We keep getting asked for a robot arm that takes sacks of powder off a pallet, holds each one over a hopper while the cell's knife slits it, empties it and drops the empty sack. Today two people do it in the dust. The plants that buy it run their own lines and do their own repairs, so the parts that wear must be easy to get at. The sacks are woven, 25 kg, about 950 by 520 mm, and lie tight against each other. We want 240 an hour, with little powder left inside, and a power cut must never drop a sack. Plan on 600 machines a year.

The arm has to carry 180 kg at the tool flange and reach 3,195 mm from the axis it turns on. It must serve the full circle around itself and turn the tool at least 300° either way. With its gripper it may weigh 1,250 kg at most, and it gets moved by a truck with 150 by 50 mm forks, 640 mm apart. The cell's steel platform has eight M24 threads, at ±250/±330 and ±330/±250 mm from the middle, and two 20 mm pin holes at opposite corners, 305 mm out each way. The cell gives 400 V three-phase through a drive cabinet, 24 V, and air at 6 bar. Other tools must centre on the flange: ISO 9409-1, 125 mm circle. Earthing follows EN 60204-1.

We're machine builders with our own foundry, machine shop and sheet shop. Two limits to design around: nothing over 300 mm goes into our tumbler, and our mill scatters by about a tenth of a millimetre on big bores, so close fits there have to be gauged one by one.

# The design

**What the sack asks of the gripper**

The sacks touch on the pallet, so jaws can't get down beside them. Suction leaks through woven cloth and is lost once the sack is slit. I go in from above with curved needles: two rakes of five 10 mm stainless tines, bent to a 130 mm radius about the rake's own shaft, so each tine slides along its own hole. When hooked, the points have passed their lowest place and rise by 18°, and still by 6° in the shake.

A 63 mm cylinder at 4 bar gives 1,120 N on an 80 mm lever. That is at most 90 N m, or about 135 N a tine. Shaking the whole arm would load every reducer several times a sack, so only the gripper's halves swing, by 11.6°. An 80 mm cylinder at 6 bar holds each half level with 3,016 N × 0.12 m = 362 N m, against an estimated 260 N m from the piercing tines.

The arm also has to know where the sack's top is. A plate hangs on four rods in each half and can rise 30 mm. The arm comes down until the sack has lifted both plates half way, to their switches.

The tine valve is bistable, so without current the rakes stay as they are. The shake valve springs back to level, and every motor has a brake.

**Five axes, and what they must hold**

The flange only ever has to stay level, so a sixth axis would add a drive and its weight for nothing. A linkage could keep it level, but needs rods as long as both arms and a row of pivots to seal against powder. A drive at the wrist does the same with an 11 kg reducer and a 7.5 kg motor.

The shoulder stands 330 mm out from the turning axis. The link arm is 1,350 mm, the forearm 1,220 mm and the wrist 300 mm. With the link 5° above level and the forearm level, 330 + 1,345 + 1,220 + 300 = 3,195 mm.

I size the joints harshly, with 180 kg hung under the gripper's own 75 kg:

- Shoulder: 255 × 9.81 × 2.865 = 7,170 N m from the load. With the arm itself I estimate 10,900 N m.
- Elbow: 255 × 9.81 × 1.52 = 3,800 N m, about 4,890 with forearm and wrist. The reducer is rated at 4,900.
- Wrist, tilted until the flange's middle is level with its axis, and with the load's centre there: 255 × 9.81 × 0.39 = 980 N m, about 1,197 in all. The reducer is rated at 1,200.

The shoulder reducer is rated at 7,000 N m and peaks at 17,500, so it needs help. A counterweight half a metre behind the shoulder would need 5,200 / (9.81 × 0.5) = 1,060 kg, nearly the whole mass limit. A cylinder backed by two 0.75 litre nitrogen accumulators does it instead. Its 55 mm bore less the 32 mm rod leaves 1,572 mm², which at 176 bar pulls 27.7 kN. On a 188 mm lever with the arm laid forward that is 5,200 N m, and more as the gas is squeezed. The shoulder reducer then holds at most about 5,700 N m.

All five reducers are bought cycloidal units, whose own angular-contact bearings carry the joint. Ratios follow from speed: the shoulder at 111°/s and 267:1 turns its motor at 4,940 rpm, under its 5,000. The motor's 32 N m gives 8,500 N m through that ratio, so the reducer sets the rating. The three big joints share one motor and the two wrist joints another, so the owner keeps two spares.

With the flange level, no weight turns the tool axis. Gripper and sack are about 100 kg and 1.24 m long, some 15 kg m². At 490 N m they reach 321°/s in 0.17 s.

**Turning past a full circle**

The column turns ±185°, so a fixed stop would block part of the circle. A lug on the reducer's case pushes a loose dog along a curved slot, onto a 40 × 40 × 4 mm steel tube at either end. In an overrun the tube folds at an estimated 150 kN over 60 mm, which takes 9 kJ. At 137°/s the arm would bring 8.2 kJ with 180 kg at the flange, gripper included, and 10.4 kJ with the harsh load above. A motor still pushing with 7,800 N m over those 60 mm, or 0.25 rad, adds 1.9 kJ. A thicker tube would put more force on the dog, the reducer's lug and the arm, so the amplifier is set to 110°/s at most instead: 10.4 × (110 / 137)² = 6.7 kJ, or 8.6 kJ with the motor's push. That leaves 0.4 kJ. The folding force is still to be proved in a press, with the dog, the plate that holds it down and the reducer's lug; if it falls short, the speed must drop again. After an overrun the tube is renewed. Its inner edge lies under the reducer's rim, so that may mean raising the column: the slot must move outward until the tube lifts clear.

The tool turns ±350°. Plain cables good for 360° of twist a metre would need 0.97 m along that axis, and from the wrist's top to the tine tips there is only about 0.67 m. So air and signals cross on a bought rotary union with a slip ring, 56 mm across, in the wrist's 60 mm bore. An arm on its spindle forks a strap on the wrist and keeps it from turning.

The supply lines rise through a tube in the base reducer. Those for the arm cross shoulder and elbow in free loops, clamped at both ends.

**Making it**

Column and link arm are sand-cast ductile iron, hollow, with 16 and 12 mm walls. They sit low, take the screws of the big reducers and need the stiffness. Welded boxes would put seams where the load turns corners. Forearm and swing frame are sand-cast A356, because every kilogram there loads two or three joints. At 600 a year patterns and cores pay their way, and the castings only have to carry draft, core prints and 3 mm of stock.

The bores that take a reducer on one side and a motor on the other are cut right through from one side, so the two run in line. The motor flanges' own spigots and pilots are ground to fit, but the bores they enter, like every other close seat in the castings, must be gauged on the finishing pass.

Some machined rims on the large castings leave the mill square and would cut hands. They get a 1 mm chamfer by hand before painting, which the model doesn't draw.

Brackets, junction box and gripper plates are laser-cut, and bent where needed. Most small ones are tumbled; long plates are chamfered on the mill. The beams are sawn 40 × 80 mm profile, so valves and bearings bolt on anywhere along a slot. The parts that meet the powder are stainless steel or anodised aluminium where they pierce or press.

**Assembly and repair**

The column is turned upside down to take its reducer, and the base is screwed to it. Link arm and forearm follow, each joint closed by its motor flange and motor. The wrist is built on a bench. The counterbalance is pinned without pressure and then filled. A motor comes off with four screws, after the joint is propped and drained, because the brake goes with it. The gripper comes down with its union once the upper lines are unplugged, the torque arm is unscrewed and the flange screws are out. Each joint has a gauge notch for setting its zero again.

**Check against the brief**

- Reach 3,195 mm: met.
- Payload 180 kg: the static sums close with the flange level, but the elbow has no reserve in the harsh case and is overloaded when the wrist tilts the flange outward, and the wrist is overloaded too if the load's centre then hangs well below the flange. The controller must refuse to tilt such a load, or both joints need larger reducers. At full acceleration the shoulder needs an estimated 19,600 N m, which stays under its peak only with the cylinder's help. The tool axis's reducer, at 9.5 kg, is probably small for its 490 N m, and a larger one widens the wrist. To be tested.
- 240 sacks an hour, 15 s each: two half-turns take about 5 s and six shake strokes 1.5 s, so it looks possible. To be tested, as is the powder left inside.
- Full circle: missed for the cables, though the axis turns ±185°. Only 0.41 to 0.44 m of them lies on the axis, so they see up to 450°/m against 360, unless the twist spreads over their whole length between the clamps. To be tested. Their bend must rise until 185 / 360 = 0.514 m lies on the axis, if the column has room.
- Tool turn of 300°: met, ±350°.
- Mass: met, 1,092 kg of 1,250 by estimate.
- Forks: met, windows of 180 × 62 mm at 640 mm centres for forks of 150 × 50.
- Platform holes and supplies: met, with eight 26 mm holes at ±250/±330 and ±330/±250 mm, two 20 mm pin holes 305 mm out each way, sockets for 400 V and 24 V, and two air unions.
- Flange: met. Circle, pilot and pin have the sizes of ISO 9409-1. Tools drilled to the standard wouldn't screw on to a pattern of my own, so eleven M10 threads stand 30° apart, with the pin in the twelfth place. A tool with six screws uses every second thread.
- Power cut: missed. It's met for current only if the brakes hold, the shoulder's at 5,700 / 267 = 21 N m, which their data sheet must show. But a power cut stops the compressor too, and how long the rakes hold after losing air is to be tested. So each tine cylinder needs a rod lock that springs shut without air. That makes it longer and heavier: its clearance under the forearm must be checked, and the gripper must lose the same weight elsewhere, as the elbow has only 10 / (9.81 × 1.52) = 0.7 kg to spare in the harsh case.
- Earthing: each lead has its own stud and bare seat; to be tested to EN 60204-1.
- Dust: joints, converter box and counterbalance are sealed, but the cable tube through the base is open at its top, and dust can fall through it into the base. The junction box beside it holds 400 V contacts, so a slit foam disc closes its duct round the cables, and putty, not in the model yet, has to fill the gaps between them. To be tested. Buyers must also be asked whether their powder can explode, as the motors and switches aren't chosen for that.
- Easy repair: motors, valves, air cylinders and rotary union come off from outside, but reducers and their seals mean opening a joint; to be tested. It's missed for the tines, which are welded in, so a blunt one costs a whole rake: they must be made to unscrew.

One more miss is mine. The elbow's buffers aren't shown to hold the motor's full push, 12,000 / 0.214 = 56 kN, and by my sums they don't hold an overrun at full speed and load. They are pegs struck from the side, with little polyurethane over a steel core, so larger buffers struck end on, as at the shoulder, must replace them. That costs the forearm weight, and their room beside the cable loop must be checked.

The model that follows doesn't have the higher cable bend, the rod locks, the elbow's larger buffers, the screwed-in tines, the stop slot further out or the duct's putty yet. All of them must be in before it's released.

design.py (build123d, millimetres) builds the pieces and their assembly, and ends with product, the parts list, where each made piece names the folder of its shop programs. Its other words: bodies: what moves as one, the first standing still; joins: how the copies of a body hold; cables: drawn only; order: each copy with the way it comes from, and how far; show: about six seconds of the product at work; stands: false if it is held, hung or bolted down; mounted: what a wall, door or bench holds; slings: cloth or cord fast to two bodies; yearly: how many are made in a year; spec: the ratings, loads, sizes and flows of such a product; tools: tool points with their payload. Part 1 of 5:

FILE: design.py
"""Five-axis palletising arm of 3,195 mm reach and 180 kg payload, with a tine gripper that empties sacks."""
import math
from bisect import bisect
from functools import cache, partial
from itertools import accumulate
from typing import NamedTuple

from build123d import *


class Seat(NamedTuple):
    """A round milled face or bore. Its floor lies on the plane, whose z points at the spindle."""
    plane: Plane
    d: float
    rise: float  # how far above the floor it is cleared
    inner: float = 0  # what the casting leaves open
    fit: bool = False  # an H7 pilot, with a lead-in at its mouth


class Holes(NamedTuple):
    """Drilled holes. They start on the plane and go down its z."""
    plane: Plane
    spots: list
    d: float
    depth: float
    pitch: float = 0  # tapped, if it has one
    through: bool = False
    sink: tuple = None  # spot face or counterbore above the plane: diameter, height
    ream: bool = False


class Pocket(NamedTuple):
    """A milled oblong with round corners. The middle of its floor is the plane's origin."""
    plane: Plane
    x: float
    y: float
    rise: float
    corner: float = 10


class Notch(NamedTuple):
    """The V that a gauge's feeler drops into when its axis stands at the zeroing angle. It runs along the plane's x."""
    plane: Plane
    long: float = 30
    deep: float = 2


class Reducer(NamedTuple):
    """A two-stage cycloidal reducer. Its output face lies on z = 0, and the motor comes from +z."""
    od: float
    spigot: float
    carrier: float
    flange: tuple  # both faces of the case's flange
    back: float  # back of case and carrier
    length: float  # over the spur wheels
    sun: float  # pitch diameter of the input gear
    crank: float  # radius on which the three cranks stand
    ring: tuple  # case screws: circle, count, thread
    hub: tuple  # carrier screws: circle, count in each of three pillars, thread, degrees apart
    bore: float
    spline: tuple
    ratio: float
    kg: float
    gauge: Plane  # the notch on the neighbouring link, as it lies under the case's ear at the zeroing angle
    bearing: tuple = None  # the two ball bearings of a hollow centre gear: bore, outside, width


class Motor(NamedTuple):
    """A servo motor. Its mounting face lies on z = 0, and the shaft points to -z."""
    side: float
    length: float
    pilot: float
    circle: float
    thread: float
    flange: float
    shaft: float
    spline: tuple
    end_thread: float
    journal: float
    bearing: tuple
    stator: tuple  # outside, bore, first and last z
    brake: tuple  # diameter, first and last z
    kg: float
    plug: int  # thread of the power plug


class Gear(NamedTuple):
    module: float
    teeth: int
    width: float


def circle_of(d, count, start=0.0):
    return [(d / 2 * math.cos(a), d / 2 * math.sin(a)) for a in (math.radians(start + 360 * k / count) for k in range(count))]


def polar(r, degrees):
    return circle_of(2 * r, 1, degrees)[0]


def corners(x, y):
    return [(x, y), (-x, y), (-x, -y), (x, -y)]


def up(z, x=0, y=0):
    return Plane((x, y, z), (1, 0, 0), (0, 0, 1))


def down(z, x=0, y=0):
    return Plane((x, y, z), (1, 0, 0), (0, 0, -1))


def left(y, x=0, z=0):
    return Plane((x, y, z), (1, 0, 0), (0, 1, 0))


def right(y, x=0, z=0):
    return Plane((x, y, z), (1, 0, 0), (0, -1, 0))


def radial(r, degrees, z):
    return Plane((*polar(r, degrees), z), (0, 0, 1), (*polar(1, degrees), 0))


def spoke(r, degrees, z):
    return Plane((*polar(r, degrees), z), (*polar(1, degrees), 0), (0, 0, 1))


def shifted(plane, spot):
    return Plane(plane.from_local_coords(spot), plane.x_dir, plane.z_dir)


def tapped(plane, spots, d, depth, **more):
    return Holes(plane, spots, d, depth, **{"pitch": PITCH.get(d), **more})


def line_bore(d, y0, y1, x=0, z=0):
    """A drum's bore, cut right through from the reducer's side so that reducer and motor run in line."""
    return Seat(right(y1 + STOCK + 1, x, z), d, y1 + STOCK + 1 - y0, d - 4 * STOCK, True)


def zero_notch(r, hub, turn):
    """The notch in the link that holds a reducer's carrier on the plane hub; turn is the case's angle on it when the axis is zeroed."""
    return Notch(Plane(hub.location * Rot(0, 0, turn) * r.gauge.location))


def notch_pad(notch):
    return Seat(notch.plane, 2 * (NOTCH_PAD_R + STOCK), STOCK)


def dowel_hole(plane, spot, d):
    """The pin is pressed in to the floor, and stands out by its diameter."""
    return Holes(plane, [spot], d, DOWEL_L[d] - d, ream=True)


def hub_dowel(r, plane):
    return dowel_hole(plane, polar(r.hub[0] / 2, HUB_DOWEL_ANGLE), r.hub[2])


def ring_dowel(r, plane):
    return dowel_hole(plane, (-r.ring[0] / 2, 0), r.ring[2])


def bearing_seats(r, shoulder, deep):
    """For a centre gear's upper bearing, with a relief over its inner ring."""
    return Seat(shoulder, r.bearing[1], deep, r.bore - 10, True), Seat(shoulder.offset(-1), r.bearing[1] - 7, 1, r.bore - 10)


def flipped(h):
    """The same through holes, drilled from the other side."""
    return h._replace(plane=Plane(h.plane.origin - h.plane.z_dir * h.depth, h.plane.x_dir, -h.plane.z_dir), spots=[(x, -y) for x, y in h.spots], sink=None)


def tooling(plane, spots, depth, over=12):
    """Through holes by which a casting is screwed to the machine's table"""
    return Holes(plane.offset(over), spots, 8, depth + over, through=True)


def plugged(plane, spots):
    """Threads for taper plugs, DIN 906 M10 x 1."""
    return tapped(plane, spots, 10, 10, pitch=1)


def oil_way(plane, wall):
    return [Holes(plane, MIDDLE, 8, wall, through=True), plugged(plane, MIDDLE)]


def grease_way(plane, depth, **more):
    """For a nipple DIN 71412 M8 x 1."""
    return [Holes(plane, MIDDLE, 7, depth, **more), tapped(plane, MIDDLE, 8, 8, pitch=1)]


def earth_point(plane):
    """A thread in a spot face that is left bare, and is wide enough for the lug to lie flat."""
    return tapped(plane, MIDDLE, 8, 16, sink=(48, 2))


def sunk(h, over=12):
    """Room for those screws' heads under a face that is milled."""
    return Holes(h.plane, h.spots, 18, over + 6)


def on_rim(r, degrees, y):
    """A plane that looks outward from a drum about y."""
    u, w = polar(1, degrees)
    return Plane((r * u, y, r * w), (0, 1, 0), (u, 0, w))


def ring_spots(r):
    return circle_of(r.ring[0], r.ring[1], 180 / r.ring[1])


def hub_spots(r):
    circle, count, _, apart = r.hub
    return [polar(circle / 2, pillar + apart * (k - (count - 1) / 2)) for pillar in (60, 180, 300) for k in range(count)]


def motor_spots(m):
    return circle_of(m.circle, 4, 45)


# ---------------------------------------------------------------- sizes
PITCH = {3: 0.5, 4: 0.7, 5: 0.8, 6: 1, 8: 1.25, 10: 1.5, 12: 1.75, 16: 2, 24: 3}  # ISO coarse
CLEAR = {3: 3.4, 4: 4.5, 5: 5.5, 6: 6.6, 8: 9, 10: 11, 12: 13.5, 16: 17.5, 24: 26}  # ISO 273 medium
FINE = 1.5  # pitch of plugs, glands and hydraulic ports
MIDDLE = [(0, 0)]
STOCK = 3  # left on the castings for machining
LEAD = 0.8  # lead-in chamfer
PLAY = 0.04  # comes off each spigot and pin that slips into an H7 bore
PILOT = 5  # depth of the centring recesses
BACKLASH = 0.05  # comes off the teeth of each gear
DOWEL_L, HUB_DOWEL_ANGLE = {8: 20, 10: 24, 12: 30, 16: 40}, 105  # one pin in each reducer's case and one in its carrier, as thick as their screws
DOWEL_SLOT = 2  # the slots that such pins stand in are so much longer than wide
NOTCH_PAD_R, EAR_GAP, EAR_T, EAR_W = 11, 6, 14, 20  # the ear on each reducer's case holds the zeroing cartridge over a notch

# Axes. In each link's own frame x points ahead and y to the robot's left.
SHOULDER_X, SHOULDER_Z = 330, 645
LINK_L, FORE_L = 1350, 1220
WRIST_X, WRIST_Z = 300, -250
POSE = {"A1": 83, "A2": -96, "A3": 109, "A5": 77, "A6": -83}
RANGE = {"A1": (-185, 185), "A2": (-140, -5), "A3": (0, 155), "A5": (-30, 150), "A6": (-350, 350)}
SPEED = {"A1": 110, "A2": 111, "A3": 119, "A5": 225, "A6": 321}
ZERO_AT = {"A1": 60, "A2": -90, "A3": 45, "A5": 0, "A6": 0}  # where each gauge's feeler meets its notch
FLANGE_D, FLANGE_PILOT, FLANGE_CIRCLE, FLANGE_BORE, DOWEL = 160, 80, 125, 60, 10  # rim, pilot, circle, threads and pin follow ISO 9409-1-125

BIG_SPLINE, SMALL_SPLINE = (21, 25, 5), (13, 16, 3.5)  # ISO 14, six splines: minor, major, width
SPLINE_PLAY, SPLINE_CREST = 0.06, 0.3  # a motor's shaft is centred on the minor diameter; its crests (a11) are smaller by that much more
MAIN = Motor(170, 240, 130, 200, 12, 14, 58, BIG_SPLINE, 10, 35, (72, 17), (150, 92, 36, 140), (136, 146, 180), 25, 40)
SMALL = Motor(110, 200, 80, 130, 8, 10, 40, SMALL_SPLINE, 6, 25, (47, 12), (96, 56, 28, 112), (88, 118, 146), 7.5, 23)
R1 = Reducer(460, 370, 320, (60, 105), 111, 125, 136, 115, (424, 24, 12), (260, 4, 16, 16), 100, None, 34.6, 88, spoke(288, 90, 42), (110, 140, 16))
R2 = Reducer(395, 330, 280, (45, 80), 136, 160, 40, 66, (365, 24, 12), (220, 5, 16, 14), 0, BIG_SPLINE, 267, 95, spoke(216, -75, 8))
R3 = Reducer(325, 270, 230, (40, 70), 116, 135, 36, 55, (300, 16, 12), (180, 4, 16, 17), 0, BIG_SPLINE, 252, 54, spoke(190, 135, 8))
R5 = Reducer(192, 158, 136, (24, 42), 69, 80, 23, 33, (177, 12, 8), (106, 4, 10, 19), 0, SMALL_SPLINE, 160, 11, spoke(110, -90, 8))
R6 = Reducer(212, 172, 146, (22, 40), 57, 66, 88, 58, (194, 12, 8), (102, 2, 10, 30), 70, None, 32.5, 9.5, radial(FLANGE_D / 2, 0, -6), (80, 100, 10))
A1_FACE, A2_FACE, A3_FACE, A5_FACE, A6_FACE = 210, -90, -170, -55, 18  # each output face, along its axis
MAIN_STANDOFF, SMALL_STANDOFF = 40, 30  # from a reducer's spur wheels to its motor's face
A1_PINION, A1_WHEEL = Gear(2.5, 20, 26), Gear(2.5, 100, 22)
A6_PINION, A6_WHEEL = Gear(2, 25, 15), Gear(2, 80, 13)
A1_OFFSET = A1_WHEEL.module * (A1_WHEEL.teeth + A1_PINION.teeth) / 2
A6_OFFSET = A6_WHEEL.module * (A6_WHEEL.teeth + A6_PINION.teeth) / 2
A1_MOTOR_Z, A6_MOTOR_Z = 413, 138  # above the base's underside, above the tool flange
A1_WHEEL_Z, A6_WHEEL_Z = 356, 98
A1_NECK, A6_NECK = 116, 84  # the sun sleeves' pilots for the wheels
A1_WHEEL_HOLES = Holes(up(13), circle_of(138, 6), CLEAR[8], 13, through=True, sink=(14, A1_WHEEL.width - 13))
A6_WHEEL_HOLES = Holes(up(7.5), circle_of(100, 6), CLEAR[5], 7.5, through=True, sink=(10, A6_WHEEL.width - 7.5))
A1_BEARING_TOP, A6_BEARING_TOP, BEARING_FLOAT = 396, 124, 0.2  # the shoulders over the centre gears' upper bearings, and the end play under them
A1_TUBE_L, A6_TUBE_L, TUBE_WALL, TUBE_COLLAR = 212, 126, 5, 6
A1_SEAL, A6_SEAL = (100, 120, 12), (70, 90, 10)  # DIN 3760
SEAL_RAMP, SEAL_RAMP_ANGLE, SEAL_TRACK = 8, 20, 32  # on each tube's end: the lead-in for the seal's lip, and the length that is hardened
BELL_WALL, BELL_R, BELL_H, BELL_NECK = 4, 10, 11, 12  # a plastic bell mouth, snapped in where the cables leave A1's tube
BELL_SLIT, BELL_BARB, BELL_GROOVE, BELL_END_PLAY = 4, (0.5, 3), (1, 4), 0.3  # it is slit, and its barb (high, long) springs into a groove (deep, wide)
DRAIN_ANGLE, SEALING_RING_T = 120, 1.5
MAIN_COVER = dict(od=320, pilot=R3.spigot, thick=22, circle=296, thread=10, plug=16, plug_at=110, motor=MAIN, tap=19)
SMALL_COVER = dict(od=198, pilot=R5.spigot, thick=16, circle=180, thread=6, plug=12, plug_at=67, motor=SMALL, tap=12)
COVER_SPIGOT, MOTOR_PLAY = 7.5, 0.02  # comes off the ground spigots of flange and motor: the shaft stands 0.02 off the reducer's axis, and 0.06 at the limits

DOWEL_AT, FLANGE_SPOTS = circle_of(FLANGE_CIRCLE, 12)[:1], circle_of(FLANGE_CIRCLE, 12)[1:]  # the pin takes the place of a twelfth thread
FLANGE_HOLES = [tapped(down(0), FLANGE_SPOTS, 10, A6_FACE, through=True),
                Holes(down(10.5), hub_spots(R6), CLEAR[10], A6_FACE - 10.5, through=True, sink=(17, 10.5)),
                Holes(down(0), DOWEL_AT, DOWEL, A6_FACE, through=True, ream=True)]
FLANGE_DOWEL, A6_NOTCH = hub_dowel(R6, up(A6_FACE)), zero_notch(R6, up(A6_FACE), -ZERO_AT["A6"])

# Base frame
BASE_W, BASE_T, BASE_CORNER = 754, 28, 70
BASE_TOP, BASE_ROOF, BASE_FOOT_R, BASE_NECK_R, BASE_WALL = A1_FACE + PILOT, 178, 232, 215, 20
BASE_WINDOW, BASE_WINDOW_Z = 104, 110  # the harness comes in here
BUTTRESS_X, BUTTRESS_W, BUTTRESS_CORNER, BUTTRESS_ROOF = -306, 400, 70, 150  # it carries A1's end stop and zeroing notch
# A1 turns more than once round, so its end stop is a dog that the lug pushes along a curved slot, onto a steel tube either way.
# In an overrun the tube folds up, at about 150 kN over 60 mm: 9 kJ, against 8.6 kJ at full speed and reach, with 180 kg under the gripper and the motor still pushing. It is then renewed
STOP_LUG_R, STOP_LUG_HALF, STOP_LUG = 258, 4, (11, 90)  # half widths, travel and lean are in degrees
STOP_R, STOP_AT, STOP_TUBE, STOP_LEAN = 242, 186, (40, 4, 90), 7  # the tube leans, so that the dog is square to it half way
STOP_SLOT_W, STOP_SLOT_DEEP, DOG_PLAY = 56, 42, 0.1
DOG_HALF, DOG_FOOT_H, DOG_HORN_R, DOG_HORN_HALF, DOG_H = 9, STOP_SLOT_DEEP - 0.5, 232, 4, 68
STOP_TRAVEL = STOP_AT - 180 + STOP_LUG_HALF + DOG_HORN_HALF
STOP_TUBE_ANGLE = STOP_TRAVEL + DOG_HALF + STOP_LEAN  # where the tube touches the slot's middle line
STOP_TUBE_END = STOP_TUBE[2] - (STOP_R - STOP_TUBE[0] / 2) * math.tan(math.radians(STOP_LEAN))  # from there to the slot's end
STOP_TUBES = [Rot(0, 0, side * STOP_TUBE_ANGLE) * Pos(-STOP_R, -side * STOP_TUBE_END) * Rot(0, 0, 90 + side * 90) * Pos(0, 0, STOP_TUBE[0] / 2) * Rot(90, 0, 0) for side in (1, -1)]
STOP_TUBE_HOLE = Holes(left(STOP_TUBE[0] / 2, 0, 20), MIDDLE, CLEAR[6], STOP_TUBE[0], through=True)
STOP_TUBE_WAY = STOP_TUBE_HOLE._replace(d=12, depth=STOP_TUBE[1])  # the screw's head passes the upper wall, and the first fold starts here
STOP_TUBE_TAPS = tapped(up(BASE_TOP - STOP_SLOT_DEEP), [tuple((at * STOP_TUBE_HOLE.plane.location).position)[:2] for at in STOP_TUBES], 6, 14)
KEEPER_R, KEEPER_HALF, KEEPER_T = 305, 24, 12
KEEPER_FACE = Pocket(up(BASE_TOP, -STOP_LUG_R), 116, 252, STOCK)
KEEPER_TAPS = tapped(up(BASE_TOP), [polar(282, 180 + a) for a in range(-20, 21, 8)], 12, 26)
A1_NOTCH = zero_notch(R1, up(A1_FACE), ZERO_AT["A1"])
FORK_W, FORK_T, FORK_R, FORK_H, FORK_Y = 400, 12, 20, 164, 320
FORK_FOOT, FORK_TOP, FORK_WINDOW = 136, 234, (180, 62, 103)
FORK_SPOTS = corners(130, 32)
HOOD_X, HOOD_W, HOOD_H, HOOD_T, HOOD_FOOT = (-470, BUTTRESS_X - 2), 320, 246, 3, 32
HOOD_SPOTS = [(x, y * (HOOD_W / 2 + 19)) for x in (-360, -322) for y in (-1, 1)]
HATCH_AT, HATCH, HATCH_RIM = (sum(HOOD_X) / 2, 127), (112, 172), 19  # a covered opening in each side: x, z
HATCH_SPOTS = [(x * (HATCH[0] / 2 + 11), y * (HATCH[1] / 2 + 11)) for x in (-1, 1) for y in (-1, 0, 1)]
DUCT_SEAL, DUCT_SQUEEZE, DUCT_SLIT = (112, 146, 0, 15), 5, 0.5  # slit foam disc between the junction box, with its opening of 112, and the buttress
PANEL_T = 5
PANEL_SOCKETS = {"data": (70, 165), "tool": (-70, 165), "air 1": (-70, 115), "air 2": (-70, 65)}  # y, z
MOTOR_SOCKET_AT, MOTOR_SOCKET, MOTOR_SOCKET_SPOTS = (0, 105), (36, 112), corners(16, 65)  # size 24 B
EARTH_STUDS = {"socket": (60, 50), "base": (95, 50), "link arm": (130, 50)}  # one for each lead, as EN 60204-1 asks, on seats that are masked from the coat
ANCHOR_L, ANCHOR_SPOTS = 65, corners(250, 330) + corners(330, 250)
BASE_ANCHORS = Holes(up(BASE_T - 2), ANCHOR_SPOTS, CLEAR[24], BASE_T - 2 + STOCK, through=True, sink=(50, 2))
BASE_HUB = Holes(down(BASE_ROOF + 2), hub_spots(R1), CLEAR[16], A1_FACE - BASE_ROOF - 2, through=True, sink=(28, 2))
BASE_SEATS = [Seat(up(BASE_TOP), 2 * BASE_NECK_R + 4, STOCK, R1.carrier - 20), Seat(up(A1_FACE), R1.carrier, PILOT, 80, True)]
BASE_EARTH = earth_point(down(BASE_ROOF + 2, *polar(110, 120)))  # under the roof
BASE_CLAMP = tapped(up(BASE_T, HOOD_X[1] - 26), MIDDLE, 10, 14)  # under the junction box
BASE_HOLES = [BASE_HUB, Holes(up(BASE_T), [(305, -305), (-305, 305)], 20, BASE_T, through=True, ream=True),
              tapped(up(BASE_T), [(x, side * (FORK_Y + y)) for side in (1, -1) for x, y in FORK_SPOTS], 12, BASE_T, through=True),
              tapped(up(BASE_T), HOOD_SPOTS, 8, 16), BASE_EARTH, BASE_CLAMP, KEEPER_TAPS, STOP_TUBE_TAPS, hub_dowel(R1, up(A1_FACE))]

# Counterbalance. Along the cylinder, sizes run from its rear pivot.
PIVOT_X, PIVOT_Z, BALANCE_Y = -470, 558, -255
EYE_X, EYE_Z = -35, 185  # on the link arm
PIN_D, ROLLER_OD, ROLLER_W = EYE_BEARING = (40, 68, 38)  # a sealed full-complement roller bearing SL04 5008 in each eye
ROLLER_SEAT, ROLLER_SHOULDER = ROLLER_OD - 0.04, 62  # it is pressed in up to the shoulder
RING_ABUTMENT = 50  # what bears on an inner ring's side
# Two flanged spacers are pressed into the rod eye's inner ring, and go in with it between the fork's milled bosses. The eye floats there and lines up with the rear one
EYE_PIN_D, FORK_BOSS_GAP, EYE_FLOAT, SPACER_NECK = 35, 50, 0.5, 15
REAR_PIN_D, REAR_PIN_IN, REAR_PIN_OUT, PIN_FILLET = 60, 60, 46, 0.8
REAR_EYE_D, REAR_EYE_W, ROD_EYE_D, ROD_EYE_W, ROD_EYE_L = 120, 80, 98, 44, 76
BARREL_D, BARREL_BORE, BARREL, BARREL_NOSE = 70, 55, (42, 427), (64, 411)
HEAD, HEAD_BODY, HEAD_D, HEAD_FLATS, HEAD_NOSE = (392, 508), (426, 480), 112, 90, 60
ROD_D, ROD_THREAD, ROD_PITCH, ROD_L, ROD_END, PISTON_L = 32, 24, 2, 334, 26, 36
PORT, PORT_AT, GAUGE_PORT, GAUGE_AT = 18, 446, 12, 464
VESSEL_D, VESSEL_L, VESSEL_OFF, VESSEL_AT = 114, 160, 110, 385
CAP_SPOTS = [(0, 11), (0, -11)]
EYE_PIN_SEAT, EYE_PIN_L, EYE_PIN_HEAD, EYE_PIN_SPOTS = -308, 110, 72, circle_of(57, 4, 45)

# Rotating column. Rows: x, bottom, top, then left and right side, counted to the right.
COLUMN_FOOT, COLUMN_R, GEAR_ROOF, BEARING_BOSS, DECK = A1_FACE + R1.flange[1], 235, 390, 382, 409
DRUM2_R, DRUM2 = 204, (A2_FACE + R2.flange[1], A2_FACE + R2.length + MAIN_STANDOFF - MAIN_COVER["thick"])
COLUMN_ROWS = [(-520, 512, 604, -30, 70, 3.5, 0), (-450, 496, 604, -56, 84, 4, 0), (-380, 455, 604, -96, 112, 4, 0), (-300, 398, 606, -126, 138, 4, 0),
               (-210, 345, 610, -146, 152, 4, 0), (-100, 335, 630, -152, 152, 4, 0), (20, 335, 692, -142, 122, 3.5, 0), (130, 338, 762, -114, 62, 3.5, 0),
               (230, 368, 808, -88, 16, 3.5, 0), (340, 452, 832, -76, 6, 3.5, 0)]
COLUMN_WALL = 16
GEAR_COVE = 22  # round the gear room's roof: through it the foot feeds the hull's root as the iron freezes
BOSS_R, BOSS_FACE = 56, BALANCE_Y + REAR_PIN_OUT
BOX_AT, BOX, BOX_WALL = (-374, 0, 620), (174, 124, 88), 6
BOX_SPOTS, LID_SPOTS, BOARD_SPOTS = corners(36, 24), corners(77, 52), corners(62, 36)
BOARD, STANDOFF, LID_T = (136, 84, 1.6), 15, 3
GASKET_T, GASKET_SQUEEZE = 2, 0.4
SOCKET_XS, SOCKET_Y, SOCKET_H = {"A3": -50, "A5": -30, "A6": -10, "data": 10, "A2": 30, "A1": 50}, 27, 6  # on the board
BOX_SOCKET_SPOTS, BOX_SOCKET_Z = [(x, 0) for x in (-60, -36, -12, 12, 36, 60)], 58
DOME = (COLUMN_R, 385), (165, 436)  # the foot's sloping shoulder: r, z
STRAP, STRAP_ANGLE, STRAP_CLAMP_AT, STRAP_CLAMP_TURN = (154, 36, 4), -74, 80, 10  # the flat bracket that holds the harness out; along it, sizes run from the foot's edge
STRAP_TAPS = tapped(Plane(spoke(COLUMN_R, STRAP_ANGLE, DOME[0][1]).location * Rot(0, math.degrees(math.atan2(DOME[1][1] - DOME[0][1], DOME[0][0] - DOME[1][0])), 0)), [(-52, 0), (-32, 0)], 6, 13)
# A2's end stops: a lug on the link arm's inner face carries a buffer each way, which meets a lug of the column end on, 1 degree past the range.
# Squeezed to half, with up to 200 kN, its 400 cm3 of polyurethane take the 4.1 kJ of the loaded arm
A2_STOP_R, A2_STOP_Y, A2_BUFFER, LUG_DRAFT = 267, -58, (75, 90, 18), 1  # the buffer's axis; its diameter, length and stud
A2_BUFFER_ANGLES, A2_BUFFER_SEAT = {1: -1, -1: -43}, 68  # backward and forward: where on the link arm it is square to the lug, half squeezed, and how long it is then
A2_STOP_LEAD = 1 + math.degrees(math.atan2(A2_BUFFER[1] - A2_BUFFER_SEAT, A2_STOP_R - A2_BUFFER[0] / 2))
A2_STOP_ANGLES = {way: a - end + way * A2_STOP_LEAD for (way, a), end in zip(A2_BUFFER_ANGLES.items(), RANGE["A2"])}
A2_RING = tapped(right(DRUM2[0], SHOULDER_X, SHOULDER_Z), ring_spots(R2), 12, 24)
COLUMN_CLAMP = tapped(radial(COLUMN_R, -135, 332), MIDDLE, 10, 15)
WELL_CLAMP = tapped(Plane((20, 118, 661), (1, 0, 0), (0, 7, 6)), MIDDLE, 8, 14)  # for the cables of A1 and A2 and the data cable
WELL_SEAT = Seat(WELL_CLAMP.plane, 24, STOCK)
TAIL_STRAP_TAPS, TAIL_CLAMP_AT = tapped(right(-152, -265, 447), circle_of(28, 2), 6, 10), (-72, -52)  # the black bracket that takes the harness as it leaves the tail
A1_FILLERS = plugged(up(DECK), [(-40, 94), (-40, -94), (38, 76), (4, -85)])  # to fill and vent
DECK_TOOLING = tooling(up(DECK), A1_FILLERS.spots, DECK - BEARING_BOSS, STOCK)
A1_SEAL_TOP = A1_BEARING_TOP + 1 + A1_SEAL[2]
COLUMN_TOOLING = tooling(A2_RING.plane, [polar(R2.ring[0] / 2, a) for a in (-90, -45, 0, 30, 75, 120)], DRUM2[1] - DRUM2[0])
A1_MOTOR_SCREWS = tapped(up(A1_MOTOR_Z, -A1_OFFSET), motor_spots(MAIN), 12, 19)
COLUMN_SEATS = [Seat(down(COLUMN_FOOT), 2 * COLUMN_R + 4, 2 * STOCK + 1, R1.spigot - 12), Seat(down(COLUMN_FOOT + 12), R1.spigot, 12, R1.spigot - 12, True),
                Seat(up(A1_MOTOR_Z - 8, -A1_OFFSET), MAIN.pilot, 8, MAIN.pilot - 10, True),
                Seat(up(A1_MOTOR_Z, -A1_OFFSET), 228, STOCK + 1, MAIN.pilot - 10), Seat(down(DECK + 8), A1_SEAL[0] + 6, DECK + 8 - A1_BEARING_TOP, 90),
                *bearing_seats(R1, down(A1_BEARING_TOP), A1_BEARING_TOP - BEARING_BOSS), Seat(down(A1_SEAL_TOP), A1_SEAL[1], A1_SEAL[2], A1_SEAL[0], True), Seat(up(BOX_AT[2], *BOX_AT[:2]), 124, 2 * STOCK + 1),
                Seat(A2_RING.plane, 2 * DRUM2_R + 4, STOCK, R2.spigot - 12), Seat(right(A2_FACE + R2.back + 3, SHOULDER_X, SHOULDER_Z), R2.spigot, R2.back + 3 - R2.flange[1], R3.spigot - 12, True),
                line_bore(R3.spigot, A2_FACE + R2.back + 3, DRUM2[1], SHOULDER_X, SHOULDER_Z),
                Seat(right(BOSS_FACE, PIVOT_X, PIVOT_Z), 2 * BOSS_R + 4, STOCK, 30), Seat(right(BOSS_FACE + REAR_PIN_IN, PIVOT_X, PIVOT_Z), REAR_PIN_D, REAR_PIN_IN, 46, True),
                Seat(left(DRUM2[1], SHOULDER_X, SHOULDER_Z), MAIN_COVER["od"] + 16, 6 * STOCK, R3.spigot - 12), Seat(left(DRUM2[1] - 8, SHOULDER_X, SHOULDER_Z), R3.spigot, 8, R3.spigot - 12, True)]
COLUMN_HOLES = [tapped(down(COLUMN_FOOT), ring_spots(R1), 12, 24), A2_RING, COLUMN_CLAMP, WELL_CLAMP, STRAP_TAPS, TAIL_STRAP_TAPS, A1_FILLERS,
                ring_dowel(R1, down(COLUMN_FOOT)), ring_dowel(R2, A2_RING.plane), A1_MOTOR_SCREWS, tapped(up(BOX_AT[2], *BOX_AT[:2]), BOX_SPOTS, 6, 12),
                tapped(left(DRUM2[1], SHOULDER_X, SHOULDER_Z), circle_of(MAIN_COVER["circle"], 8, 22.5), 10, 20)]

# Link arm: its outline on the parting (x, z, radius), and its inner and outer face (x, way to the right, radius)
LINK_PARTING, LINK_WALL, LINK_DRAFT, LINK_EDGE, LINK_FACE = 200, 12, 6, 14, -333
LINK_OUTLINE = [(-208, -186, 170), (170, -218, 500), (1040, -122, 1500), (LINK_L + 155, -166, 150), (LINK_L + 155, 180, 150), (1010, 102, 1500),
                (170, 104, 200), (-50, 290, 64), (-208, 70, 150)]
LINK_INNER = [(-300, 100), (190, 100, 800), (620, 170, 1500), (1600, 170)]
LINK_OUTER = [(1600, 245), (1290, 245, 80), (1095, -LINK_FACE, 50), (-300, -LINK_FACE)]
FLUTE_R, FLUTE_ENDS = 450, [(170, -52, -0.2), (1060, -13, 3.6)]  # x, z, depth
MOUTH_FLOOR, RECESS_FLOOR, RECESS_R, LUG_R, FORK_GAP, HUB_POCKET = -136, -216, 128, 58, 54, 22
LINK_PAD_Y, LINK_PADS = -341, [(x, z) for x in (513, 666) for z in (35, -115)]
LINK_TOOLING = [tooling(left(A2_FACE - HUB_POCKET), [polar(78, a) for a in (150, 165, 180, 195)], A2_FACE - HUB_POCKET - MOUTH_FLOOR),
                tooling(left(A3_FACE - HUB_POCKET, LINK_L), circle_of(84, 4, 45), A3_FACE - HUB_POCKET - RECESS_FLOOR)]
LINK_PLUGS = [plugged(right(floor, h.plane.origin.X), [(x, -y) for x, y in h.spots]) for floor, h in zip((MOUTH_FLOOR, RECESS_FLOOR), LINK_TOOLING)]
LINK_EARTH = earth_point(right(MOUTH_FLOOR + 2, -125, -20))
LINK_CLAMP = tapped(right(RECESS_FLOOR, LINK_L - 112), MIDDLE, 10, 14)
MOUTH_CLAMP, MOUTH_CLAMP_TURN = tapped(left(A2_FACE - HUB_POCKET, 0, 45), MIDDLE, 10, A2_FACE - HUB_POCKET - MOUTH_FLOOR, through=True), 15
A2_BUFFERS = [tapped(Plane(Rot(0, -a, 0) * Plane((A2_STOP_R, A2_STOP_Y, -way * A2_BUFFER_SEAT), (way, 0, 0), (0, 0, way)).location * Rot(-LUG_DRAFT, 0, 0)), MIDDLE, 12, A2_BUFFER[2] + 2)
              for way, a in A2_BUFFER_ANGLES.items()]
BUFFER_RIB = (232, 282, -170)  # inside, from flank to flank under their lug: from, to, crest
FORK_BOSSES = [Seat(side(BALANCE_Y + way * FORK_BOSS_GAP / 2, EYE_X, EYE_Z), RING_ABUTMENT + 4, STOCK) for side, way in ((right, 1), (left, -1))]
LINK_NOTCHES = [zero_notch(R2, left(A2_FACE), -ZERO_AT["A2"]), zero_notch(R3, left(A3_FACE, LINK_L), ZERO_AT["A3"])]
EYE_WEB, CHEEK_SLOPE = 22, Plane((0, LINK_FACE, 120), (1, 0, 0), (0, -1, 0.22))  # the outer cheek slopes toward the eye
LINK_SEATS = [Seat(left(A2_FACE + PILOT), R2.carrier + 36, STOCK, R2.carrier - 16), Seat(left(A2_FACE), R2.carrier, PILOT, 180, True),
              Seat(left(A3_FACE + PILOT, LINK_L), R3.carrier + 36, STOCK, R3.carrier - 16), Seat(left(A3_FACE, LINK_L), R3.carrier, PILOT, 110, True),
              Seat(right(EYE_PIN_SEAT, EYE_X, EYE_Z), EYE_PIN_HEAD + 4, 22), Seat(right(EYE_PIN_SEAT + EYE_PIN_L + 2, EYE_X, EYE_Z), EYE_PIN_D, EYE_PIN_L + 2, 0, True)]
LINK_HOLES = [*LINK_PLUGS, LINK_EARTH, LINK_CLAMP, MOUTH_CLAMP, *A2_BUFFERS, hub_dowel(R2, left(A2_FACE)), hub_dowel(R3, left(A3_FACE, LINK_L)),
              tapped(left(A2_FACE), hub_spots(R2), 16, 28), tapped(left(A3_FACE, LINK_L), hub_spots(R3), 16, 28),
              tapped(right(EYE_PIN_SEAT, EYE_X, EYE_Z), EYE_PIN_SPOTS, 6, 14), tapped(right(LINK_PAD_Y), LINK_PADS, 8, 26, through=True)]

# Forearm. Rows: x, right, left, bottom, top.
DRUM3_R, DRUM3, CUP_FLOOR = 176, (A3_FACE + R3.flange[1], 34), A3_FACE + R3.length + MAIN_STANDOFF - MAIN_COVER["thick"]
FORE_ROWS = [(30, -92, 26, -160, 160, 4, 0), (190, -108, 28, -138, 168, 3.5, 0), (330, -144, 26, -114, 150, 3.2, 0), (460, -152, 20, -103, 134, 3, 0),
             (850, -156, -14, -86, 134, 3, 0), (1080, -157, -48, -94, 124, 3.2, 0), (1200, -157, -60, -108, 113, 3.5, 0), (FORE_L + 112, -157, -61, -110, 112, 3.5, 0)]
FORE_WALL, BUFFER_LUG_Y, BUFFER_LUG_Z = 10, (-162, -36), 60
BUFFER_LUG_OVER = 62, 26  # how far the front and the rear lug rise over their buffers
LUG_PAD, LUG_WEB, LUG_PAD_Z = (250, -74), (208, 224), 40  # inside, behind the front lug: a pad from the drum to that x and y, a web from wall to wall, and their underside
BUFFER_D, BUFFER_TIP, BUFFER_L, BUFFER_STUD = 50, 34, 54, 30
FORE_WINDOWS = [(left(-16, 470), 0, 110, 62), (right(-112, 1196), 44, 76, 50)]  # cable ways: inner end, offset, long, high
# The long core lies on four prints at the parting, two on each side: at both cable ways, and at two holes that are bored and take cup plugs with retaining compound
CORE_HOLES, CORE_PLUG, CORE_BOSS = [right(-108, 222), left(-48, 1040)], (56, 11), (46, 17)  # mouths; diameter, height; radius, depth
CORE_SEATS = [(Seat(mouth, CORE_PLUG[0] + 14, 20, 40), Seat(mouth.offset(-CORE_BOSS[1] - 1), CORE_PLUG[0], CORE_BOSS[1] + 1, 44, True)) for mouth in CORE_HOLES]
A3_BUFFERS = tapped(right(BUFFER_LUG_Y[0] + 4), [polar(214, 26), polar(214, 132)], 24, BUFFER_STUD + 5)
A3_RING = tapped(right(DRUM3[0]), ring_spots(R3), 12, 28)
FORE_CLAMPS = [tapped(right(-160, x, z), MIDDLE, 8, 26, through=True) for x, z in ((620, 0), (920, 0))]
ELBOW_CLAMP = tapped(right(-134, 290, 96), MIDDLE, 10, 14)
FORE_GATE = Plane((-DRUM3_R - 16, -76, 0), (0, 1, 0), (-1, 0, 0))  # the lug at the back, where the gate is milled off
A5_NOTCH = zero_notch(R5, left(A5_FACE, FORE_L), ZERO_AT["A5"] - 90)
DRUM3_TOOLING = circle_of(R3.ring[0], 4, 45)
FORE_TOOLING = [tooling(A3_RING.plane, DRUM3_TOOLING, 50), tooling(left(CUP_FLOOR), DRUM3_TOOLING, 50), tooling(left(A5_FACE, FORE_L), [(-16, -32), (0, -36)], 42)]
FORE_PLUGS = plugged(left(A5_FACE - 8, FORE_L), FORE_TOOLING[2].spots)
FORE_SEATS = [Seat(A3_RING.plane, R3.od + 11, STOCK, R3.spigot - 12), line_bore(R3.spigot, DRUM3[0], CUP_FLOOR),
              *[Seat(shifted(A3_BUFFERS.plane, spot), 56, 2 * STOCK) for spot in A3_BUFFERS.spots],
              Seat(left(CUP_FLOOR), MAIN_COVER["od"] + 4, STOCK, R3.spigot - 12), Seat(left(CUP_FLOOR - 8), R3.spigot, 8, R3.spigot - 12, True),
              Seat(left(A5_FACE + PILOT, FORE_L), R5.carrier + 30, 3 * STOCK, R5.carrier - 16), Seat(left(A5_FACE, FORE_L), R5.carrier, PILOT, 0, True)]
FORE_HOLES = [A3_RING, A3_BUFFERS, *FORE_CLAMPS, ELBOW_CLAMP, FORE_PLUGS, tapped(left(CUP_FLOOR), circle_of(MAIN_COVER["circle"], 8, 22.5), 10, 21),
              tapped(left(A5_FACE, FORE_L), hub_spots(R5), 10, 24), ring_dowel(R3, A3_RING.plane), hub_dowel(R5, left(A5_FACE, FORE_L))]

# Swing frame of the wrist. Rows as on the column.
DRUM5_R, DRUM5 = 100, (A5_FACE + R5.flange[1], A5_FACE + R5.length + SMALL_STANDOFF - SMALL_COVER["thick"])
BARREL6_R, BARREL6, WRIST_ROOF = 107, (WRIST_Z + A6_FACE + R6.flange[1], WRIST_Z + A6_MOTOR_Z), WRIST_Z + 114
A6_MOTOR_X = WRIST_X - A6_OFFSET
SWING_ROWS = [(-78, -52, -20, -30, 8, 3, 0), (-50, -124, -20, -34, 10, 3.5, 0), (10, -168, -20, -35, 11, 4, 0), (85, -188, -45, -40, 22, 4, 0),
              (135, -190, -116, -54, 50, 4, 0), (200, -190, -118, -70, 70, 4, 0), (285, -189, -120, -96, 96, 4, 0)]
A5_RING = tapped(right(DRUM5[0]), ring_spots(R5), 8, 19)
WRIST_CLAMP = tapped(on_rim(DRUM5_R, -8, 18), MIDDLE, 8, 13)
GUIDE_STRAP, GUIDE_R, GUIDE_ANGLE = (152, 24, 4), BARREL6_R + 2, -120  # from its lower screw to the top of its tab, wide, thick; where it stands on the barrel
GUIDE_CLAMP_AT = 24  # how far out on the tab the clamp for the gripper's lines stands
GUIDE_TAPS = tapped(Plane(Pos(WRIST_X, 0) * radial(GUIDE_R, GUIDE_ANGLE, WRIST_Z + 70).location), [(0, 0), (32, 0)], 6, 13)
A6_FILLER = oil_way(left(BARREL6_R, WRIST_X, WRIST_ROOF - 6), BARREL6_R - R6.spigot / 2 + 1)
SWING_DOWELS = [ring_dowel(R5, A5_RING.plane), ring_dowel(R6, down(BARREL6[0], WRIST_X))]
SWING_SEATS = [Seat(A5_RING.plane, 2 * DRUM5_R + 2, 2 * STOCK, R5.spigot - 10), line_bore(R5.spigot, *DRUM5),
               Seat(left(DRUM5[1]), 2 * DRUM5_R + 2, 2 * STOCK, R5.spigot - 10), Seat(left(DRUM5[1] - 8), R5.spigot, 8, R5.spigot - 10, True),
               Seat(down(BARREL6[0], WRIST_X), 2 * BARREL6_R + 4, 2 * STOCK, R6.spigot - 10), Seat(down(WRIST_ROOF, WRIST_X), R6.spigot, WRIST_ROOF - BARREL6[0], 60, True),
               Seat(up(BARREL6[1], WRIST_X), 2 * BARREL6_R, 3 * STOCK, 60), Seat(up(BARREL6[1], A6_MOTOR_X), 156, 6 * STOCK, 50),
               Seat(up(BARREL6[1] - PILOT, A6_MOTOR_X), SMALL.pilot, PILOT, 50, True), Seat(up(BARREL6[1] - A6_SEAL[2], WRIST_X), A6_SEAL[1], A6_SEAL[2], 60, True),
               *bearing_seats(R6, down(WRIST_Z + A6_BEARING_TOP, WRIST_X), WRIST_Z + A6_BEARING_TOP - WRIST_ROOF)]
SWING_HOLES = [A5_RING, WRIST_CLAMP, GUIDE_TAPS, *A6_FILLER, *SWING_DOWELS, tapped(left(DRUM5[1]), circle_of(SMALL_COVER["circle"], 8, 22.5), 6, 16), tapped(down(BARREL6[0], WRIST_X), ring_spots(R6), 8, 19),
               tapped(up(BARREL6[1], A6_MOTOR_X), motor_spots(SMALL), 8, 12)]

# Gripper. Its frame hangs under the tool flange; in each half, sizes run outward and up from the swing shaft.
ADAPTER_T, TOP_PLATE = 18, (280, 480, 12)
BEAM, BEAM_Y = (40, 80, 900), 220
BEAM_TOP = -ADAPTER_T - TOP_PLATE[2]
SLOT_LIP = 4.5  # profile with slot 8
TOP_SPOTS = [(x, y * BEAM_Y) for x in (-120, 120) for y in (-1, 1)]
BLOCK_H, BLOCK_BOLTS, BLOCK_FOOT, SHAFT_D, SHAFT_L = 33.3, 95, 14, 20, 490  # pillow blocks, with the mounting sizes of UCP204
HALF_X, HALF_Z = 350, BEAM_TOP - BEAM[1] - BLOCK_H
PLATE_T, HANGER_Y, HANGER_W = 10, 186, 64
DECK_Z, DECK_T, DECK_X, DECK_W = -208, 10, (-104, 165), 490
RAKE_Z, TINE_R, TINE_D, TINE_ARC, TINE_SHANK, TINE_TIP, TINE_POINT = DECK_Z - DECK_T - BLOCK_H, 130, 10, 78, 26, 24, 22
TINE_YS, RAKE_Y, RAKE_BAR_AT, RAKE_TURN = (-120, -60, 0, 60, 120), 150, (-TINE_R, 11), 78
RAKE_SHAFT_D, RAKE_JOURNAL_L, RAKE_HUB_D = 28, 45, 46  # the rake's shaft is thicker between its bearings, where lever and arms are welded on
HOOKED = Rot(0, -30, 0)  # the rake as drawn: its points have passed their lowest place and rise by 18 degrees, and still by 6 in the shake
TINE_AT = HOOKED * Rot(0, -TINE_ARC, 0) * Pos(-TINE_R, 0, -TINE_TIP) * Rot(0, 90, 0)  # a tine's point, from the rake's shaft
LEVER_PIN, TRUNNION = polar(80, 15), (135, -108)  # from the rake's shaft, from the swing shaft
CROSS_BAR, CROSS_Z, SHAKE_PIN, SHAKE_ANCHOR, SHAKE_Y, SHAKE_TURN = 30, -85, (0, -130), (-345, 10), -105, 11.6
TINE_STROKE, SHAKE_STROKE = 100, 25  # whole strokes: as drawn the tine cylinders are fully in, the shake cylinders fully out
TINE_PISTON, SHAKE_PISTON, PISTON_T = -194, 115, 20
TINE_BORE, SHAKE_BORE = 63, 80  # at 6 bar the shake cylinder holds its half level with 360 N m, against 260 N m from five tines at 4 bar
EYE_W, PIVOT_D, PIVOT_L, TINE_CYLINDER = 15.6, 12, 16, 75  # shoulder screws ISO 7379, 12 x 16
PRESS_Z, PRESS_T, PRESS_X, PRESS_W = -331, 12, (-125, 160), 490
# Each pressing plate hangs by its weight on four rods in ball bushes. The arm comes down until the sack has lifted both plates to their switches, half way.
PRESS_LIFT, GUIDE_D, GUIDE_L, GUIDE_SPOTS = 30, 12, 190, [(x, y * 218) for x in (-82, 138) for y in (-1, 1)]
BUSH_D, BUSH_L, BUSH_FLANGE, BUSH_SPOTS = 21, 30, (42, 27, 6), circle_of(32, 2, 90)  # LMH12UU
COLLAR_D, COLLAR_H = 22, 12  # DIN 705 A
SWITCH, SWITCH_GAP, SWITCH_Z, SWITCH_SPOTS, SWITCH_POST_T = (40, 26, 12), 2, -126, [(-10, 7), (-10, -7)], 6  # it looks at two collars on the last rod, which cover it from half lift to full lift
SWITCH_AT = left(GUIDE_SPOTS[-1][1] - SWITCH[2] / 2, GUIDE_SPOTS[-1][0] - COLLAR_D / 2 - SWITCH_GAP - SWITCH[0] / 2, SWITCH_Z)
BRACKET_T, BRACKET_W, BRACKET_FOOT, BRACKET_SPOTS = 10, 80, 96, [(68 + x, y) for x, y in corners(12, 26)]
POST, POST_SPOTS = (40, 3, 472), (-18, -58)
VALVE_XS = {"tine": 125, "shake": -80}

# A bought rotary union fills the hollow wrist, and takes air and signals across A6. Its housing turns with the gripper; its sizes run up from the top plate's underside
UNION_D, UNION_FOOT, UNION_L, UNION_HEAD, UNION_SHANK = 56, -20, 180, 40, 30  # the spindle's head stands out of the wrist, and its shank runs in the housing's bearings

UNION_FLANGE_D, UNION_FLANGE_T, UNION_PILOT_L, UNION_SPOTS = 94, 6, 8, circle_of(80, 4, 45)
UNION_PORTS = dict(zip(("tool", "air 2", "air 1"), circle_of(36, 4)[1:]))  # in each end: an M12 socket and two G1/4 ports
# An arm on the spindle forks the guide strap. It keeps the spindle from turning, and leaves it free to follow its bearings
TORQUE_ARM, TORQUE_ARM_SPOTS = (12, 28, 4), [(19, 8), (19, -8)]  # its start from the axis, wide, thick
ARM_SEAT_DEEP, ARM_SEAT_PLAY = 2, 0.3  # it lies in a recess of the spindle's head
PRONG_W, PRONG_OVER, PRONG_PLAY = 8, 4, 0.5  # the slot reaches so far past both faces of the strap, and has that play at each edge

# Where each link stands
BASE = Pos(0, 0, ANCHOR_L - BASE_T - 2)  # on the cell's steel platform, which the anchor bolts go into
COLUMN = BASE * Rot(0, 0, POSE["A1"])
LINK = COLUMN * Pos(SHOULDER_X, 0, SHOULDER_Z) * Rot(0, POSE["A2"], 0)
FORE = LINK * Pos(LINK_L, 0, 0) * Rot(0, POSE["A3"], 0)
WRIST = FORE * Pos(FORE_L, 0, 0) * Rot(0, POSE["A5"] - 90, 0)
TOOL = WRIST * Pos(WRIST_X, 0, WRIST_Z) * Rot(0, 0, POSE["A6"])


# ---------------------------------------------------------------- ways to shape things
def outline_at(x, y0, y1, z0, z1, n, mid, slope, side):
    """The outline across X at x: y0 to y1 wide at height mid, z0 to z1 high. n: 2 an ellipse, 3 full, 6 nearly square; (above, below) if they differ. Both halves lean in from mid by slope, the draft."""
    y, half, edges = (y0 + y1) / 2, (y1 - y0) / 2, []
    for high, power in zip((z1 - mid, z0 - mid), n if isinstance(n, tuple) else (n, n)):
        if abs(high) < 1e-6:
            edges.append(Edge.make_line((x, y1, mid), (x, y0, mid)))
            continue
        lean = min(slope * abs(high), 0.6 * half)
        turns = [k * math.pi / 400 for k in range(401)]
        rise = [abs(math.sin(t)) ** (2 / power) if 0 < k < 400 else 0 for k, t in enumerate(turns)]
        fine = [Vector(x, y + (half - lean * r) * math.copysign(abs(math.cos(t)) ** (2 / power), math.cos(t)), mid + high * r) for t, r in zip(turns, rise)]
        run = [0, *accumulate((b - a).length for a, b in zip(fine, fine[1:]))]
        spots = [(bisect(run, s := run[-1] * k / 18) - 1, s) for k in range(1, 18)]
        points = [fine[0], *(fine[i] + (fine[i + 1] - fine[i]) * ((s - run[i]) / (run[i + 1] - run[i])) for i, s in spots), fine[-1]]
        ways = [Vector(0, -lean, way * high).normalized() * (run[-1] / 18) for way in (1, -1)]
        edges.append(Edge.make_spline(points, ways, parameters=list(range(19)), scale=False))
    return Wire([edges[side < 0], Edge.make_line((x, y0, mid), (x, y1, mid))] if side else edges)


def rounded(s, depth, how):
    """Rows that close the end s over depth: a "dome", a barrel about "y" or "z" (which narrows at its tip, for draft), or "flat" with an edge of that radius."""
    x, y0, y1, z0, z1, n, mid = s
    y, out = (y0 + y1) / 2, []
    for f in (0.12, 0.2, 0.3, 0.4, 0.5, 0.6, 0.7, 0.8, 0.87, 0.93, 0.97, 0.99, 1):
        fy, fz = {"dome": (f, f), "y": (1, f), "z": (f, 1 - (1 - f) ** 4 * 1.3), "flat": (1, 1)}[how]
        edge = abs(depth) * (1 - f) * (how == "flat")
        out.append((x + depth * (1 - math.sqrt(1 - f * f)), y + (y0 - y) * fy + edge, y + (y1 - y) * fy - edge, mid + (z0 - mid) * fz + edge, mid + (z1 - mid) * fz - edge, n, mid))
    return out


def even(rows):
    """Rows at even steps, on curves that pass through the given ones and never overshoot them: a loft through uneven sections bulges."""
    flat = [(*r[:5], *(r[5] if isinstance(r[5], tuple) else (r[5], r[5])), r[6]) for r in rows]
    steps = [math.hypot(b[0] - a[0], max(abs(v - u) for u, v in zip(a[1:5], b[1:5]))) for a, b in zip(flat, flat[1:])]
    rates = [[(v - u) / h for u, v in zip(a, b)] for a, b, h in zip(flat, flat[1:], steps)]
    slopes = [rates[0], *([2 * p * q / (p + q) if p * q > 0 else 0 for p, q in zip(a, b)] for a, b in zip(rates, rates[1:])), rates[-1]]
    out, count = [], min(max(round(sum(steps) / 15), 20), 40)
    for i in range(count):
        s, k = i * sum(steps) / (count - 1), 0
        while k < len(steps) - 1 and s > steps[k]:
            s, k = s - steps[k], k + 1
        t, h = s / steps[k], steps[k]
        r = [(1 + 2 * t) * (1 - t) ** 2 * a + t * (1 - t) ** 2 * h * p + t * t * (3 - 2 * t) * b + t * t * (t - 1) * h * q for a, b, p, q in zip(flat[k], flat[k + 1], slopes[k], slopes[k + 1])]
        out.append((*r[:5], (r[5], r[6]), r[7]))
    return out


def laid(rows, wall, start, end, past):
    rows = [(*r[:5], r[5] if len(r) > 5 else 2.5, r[6] if len(r) > 6 else (r[3] + r[4]) / 2) for r in rows]
    if wall:
        slope = lambda k, i: (rows[min(k + 1, len(rows) - 1)][i] - rows[max(k - 1, 0)][i]) / (rows[min(k + 1, len(rows) - 1)][0] - rows[max(k - 1, 0)][0])
        rows = [(r[0], *(r[i] + wall * math.hypot(1, slope(k, i)) * (1 if i % 2 else -1) for i in range(1, 5)), *r[5:]) for k, r in enumerate(rows)]
    for way, how in ((1, start), (-1, end)):
        first, rest = (rows[0], rows[1:]) if way > 0 else (rows[-1], rows[-2::-1])
        first = (first[0] + way * (wall if how else -past * bool(wall)), *first[1:])
        rows = ((rounded(first, way * max(how[0] - wall, 1), how[1]) if how else [first]) + rest)[::way]
    return even(rows)


def body(rows, wall=0.0, start=None, end=None, side=0, past=1.0, draft=1.5, at=Plane.XY):
    """A smooth solid along X through rows (x, y0, y1, z0, z1, n, mid); n and mid may be left off; mid = z0 (a flat bottom) is for solid bodies with square or dome ends only.
    start, end: (depth, "dome", "y", "z" or "flat") closes that end inside the first or last x, round or with an edge radius, and the next row lies further in than depth; None cuts it square and leaves it open.
    With wall: the room inside, which runs past an open end. side: 1 or -1 gives only what lies above or below mid; a room then reaches 1 past it, so that a half shell is the one less the other. at: where X, Y and Z lie."""
    rows = [(*r[:6], r[6] - side * bool(wall)) for r in laid(rows, wall, start, end, past)]
    near = [(rows[max(k - 1, 0)], rows[min(k + 1, len(rows) - 1)]) for k in range(len(rows))]
    steep = [min(math.hypot(1, max(abs(b[1] - a[1]), abs(b[2] - a[2])) / (b[0] - a[0])), 4) for a, b in near]
    return Solid.make_loft([at * outline_at(*r, math.tan(math.radians(draft)) * s, side) for r, s in zip(rows, steep)])


def shape(points):
    """A face on XY through (x, y) or (x, y, corner radius)."""
    face = Face(Wire.make_polygon([p[:2] for p in points]))
    for p in points:
        if len(p) > 2:
            face = face.fillet_2d(p[2], [face.vertices().sort_by_distance((*p[:2], 0))[0]])
    return face if face.normal_at().Z > 0 else -face


def spun(profile, at=Plane.XY):
    """The profile (r, z) revolved about the plane's z."""
    return at * Solid.revolve(Plane.XZ * shape(profile), 360, Axis.Z)


def rod(d, z0, z1, at=Plane.XY):
    return Solid.make_cylinder(d / 2, z1 - z0, at.offset(z0))


def sleeve(bore, d, z0, z1):
    return [(bore / 2, z0), (d / 2, z0), (d / 2, z1), (bore / 2, z1)]


def prism(points, z0, z1, at=Plane.XY):
    return Solid.extrude(at.offset(z0) * shape(points), at.z_dir * (z1 - z0))


def oblong(x0, x1, y0, y1, r=0):
    return [(x, y, r) if r else (x, y) for x, y in ((x0, y0), (x1, y0), (x1, y1), (x0, y1))]


def sector(r0, r1, half, corner):
    """A piece of a ring on -x, half degrees to each side."""
    with BuildSketch() as ring:
        Circle(r1)
        Circle(r0, mode=Mode.SUBTRACT)
        add(shape([(0, 0), polar(2 * r1, 180 - half), polar(2 * r1, 180 + half)]), mode=Mode.INTERSECT)
        fillet(ring.vertices(), corner)
    return ring.face()


def boss(r, z0, z1, at, edge=4, draft=2):
    """A cast boss of radius r at its free end z1, which widens toward its root."""
    return spun([(0, z0), (r + (z1 - z0) * math.tan(math.radians(draft)), z0), (r, z1, edge), (0, z1)], at)


def pad(points, below, above, at, edge=5, draft=2):
    """A cast lug on a parting plane, drafted both ways and rounded."""
    with BuildPart() as lug:
        for amount in (above, -below):
            if amount:
                extrude(shape(points), amount=abs(amount), dir=(0, 0, amount), taper=draft)
        levels = lug.edges().group_by(Axis.Z)
        fillet(levels[-1] + levels[0] if below else levels[-1], edge)
    return at * lug.part


def core_drill(h):
    return round(h.d - h.pitch + 0.001, 1)


def drilled(h):
    """How deep the drill's full diameter goes."""
    return h.depth if h.through else h.depth + 2.5 * h.pitch


def cut(*solids):
    for solid in solids:
        add(solid, mode=Mode.SUBTRACT)


def machine(*features):
    """Takes seats, pockets, notches and holes out of the part that is being built."""
    for f in features:
        if isinstance(f, Pocket):
            cut(prism(oblong(-f.x / 2, f.x / 2, -f.y / 2, f.y / 2, f.corner), 0, f.rise + 0.5, f.plane))
            continue
        if isinstance(f, Notch):
            cut(f.plane * prism([(0, -f.deep), (f.deep + 1, 1), (-f.deep - 1, 1)], -f.long / 2, f.long / 2, Plane.YZ))
            continue
        if isinstance(f, Seat):
            r = f.d / 2
            mouth = [(r, f.rise - LEAD), (r + LEAD, f.rise), (r + LEAD, f.rise + 3 * STOCK), (0, f.rise + 3 * STOCK)] if f.fit else [(r, f.rise + 0.5), (0, f.rise + 0.5)]
            cut(spun([(0, 0), (r, 0), *mouth], f.plane))
            continue
        r, deep = (core_drill(f) if f.pitch else f.d) / 2, drilled(f)
        top = [(0, f.sink[1] + 1), (f.sink[0] / 2, f.sink[1] + 1), (f.sink[0] / 2, 0), (f.d / 2, 0)] if f.sink else [(0, 1), (f.d / 2, 1)]
        thread = [(f.d / 2, -f.depth), (r, -f.depth)] if f.pitch else []
        end = [(f.d / 2, -deep - 1), (0, -deep - 1)] if f.through else [*thread, (r, -deep), (0, -deep - 0.6 * r)]
        cut([spun(top + end, shifted(f.plane, spot)) for spot in f.spots])


def turned(profile, *features):
    """A round piece about z, with its holes."""
    with BuildPart() as part:
        revolve(Plane.XZ * shape(profile), Axis.Z)
        machine(*features)
    return part.part


def finished(pattern, cores, features, gate=None):
    """A casting: the pattern's shape less its cores, then milled and drilled."""
    with BuildPart() as part:
        add(pattern)
        cut(*cores)
        machine(*features)
        if gate:
            split(bisect_by=gate, keep=Keep.BOTTOM)
    return part.part


# ---------------------------------------------------------------- castings
def buttress(wall, top):
    x, y, corner = BUTTRESS_X + wall, BUTTRESS_W / 2 - wall, BUTTRESS_CORNER - wall / 2
    half = [(-100, y), (x + corner, y), (x, y - corner)]
    return pad([(*p, 24 - wall / 2) for p in half + [(a, -b) for a, b in half[::-1]]], 0, top - BASE_T, up(BASE_T), 3, 1)


def base_outline():
    w, c = BASE_W / 2, BASE_W / 2 - BASE_CORNER
    return [(x, y, 50) for x, y in ((w, -c), (w, c), (c, w), (-c, w), (-w, c), (-w, -c), (-c, -w), (c, -w))]


@cache
def base_pattern():
    with BuildPart() as base:
        add(pad(base_outline(), 0, BASE_T + STOCK, up(-STOCK), 4))
        add(spun([(0, BASE_T), (BASE_FOOT_R, BASE_T), (BASE_NECK_R, BASE_TOP + STOCK, 10), (0, BASE_TOP + STOCK)]))
        fillet([e for e in base.edges().filter_by(GeomType.CIRCLE) if abs(e.radius - BASE_FOOT_R) < 0.1], 16)
        add(buttress(0, BASE_TOP + STOCK))
        add(boss(NOTCH_PAD_R, -44, STOCK, A1_NOTCH.plane, 2))
        extrude(Pos(0, 0, STOP_SLOT_DEEP + STOCK) * stop_slot(STOCK, 12), amount=STOP_SLOT_DEEP, dir=(0, 0, -1), taper=2, mode=Mode.SUBTRACT)
    return base.part


def base_cores():
    inside = spun([(0, -30), (BASE_FOOT_R - BASE_WALL + 5, -30), (BASE_NECK_R - BASE_WALL + 3, BASE_ROOF, 20), (46, BASE_ROOF, 8), (44, BASE_TOP + 30), (0, BASE_TOP + 30)])
    hollow = buttress(BASE_WALL + 2, BUTTRESS_ROOF) - spun([(0, 0), (BASE_FOOT_R + 2, 0), (BASE_NECK_R, BASE_TOP), (0, BASE_TOP)])
    duct = radial(0, 180, BASE_WINDOW_Z)
    return [inside + rod(BASE_WINDOW, 170, 300, duct) + hollow + rod(DUCT_SEAL[1] + 1, DUCT_SQUEEZE - DUCT_SEAL[3] - HOOD_X[1], -HOOD_X[1], duct)]


def stop_slot(inset=0, corner=8.5):
    """The floor of the dog's slot. Its ends are square to the tubes."""
    inner, outer, end = STOP_R - STOP_SLOT_W / 2 + inset, STOP_R + STOP_SLOT_W / 2 - inset, STOP_TUBE_END - inset
    marks = (outer, 0), (outer, end), (math.sqrt(inner ** 2 - end ** 2), end)
    near, far = ([Vector(-r, -side * along).rotate(Axis.Z, side * STOP_TUBE_ANGLE) for r, along in marks] for side in (1, -1))
    with BuildSketch(up(BASE_TOP - STOP_SLOT_DEEP)) as slot:
        with BuildLine():
            Polyline(near)
            Polyline(far)
            ThreePointArc(near[0], (-outer, 0), far[0])
            ThreePointArc(near[2], (-inner, 0), far[2])
        make_face()
        fillet(slot.vertices().sort_by(Axis.X)[2:], corner)
    return slot.sketch.face()
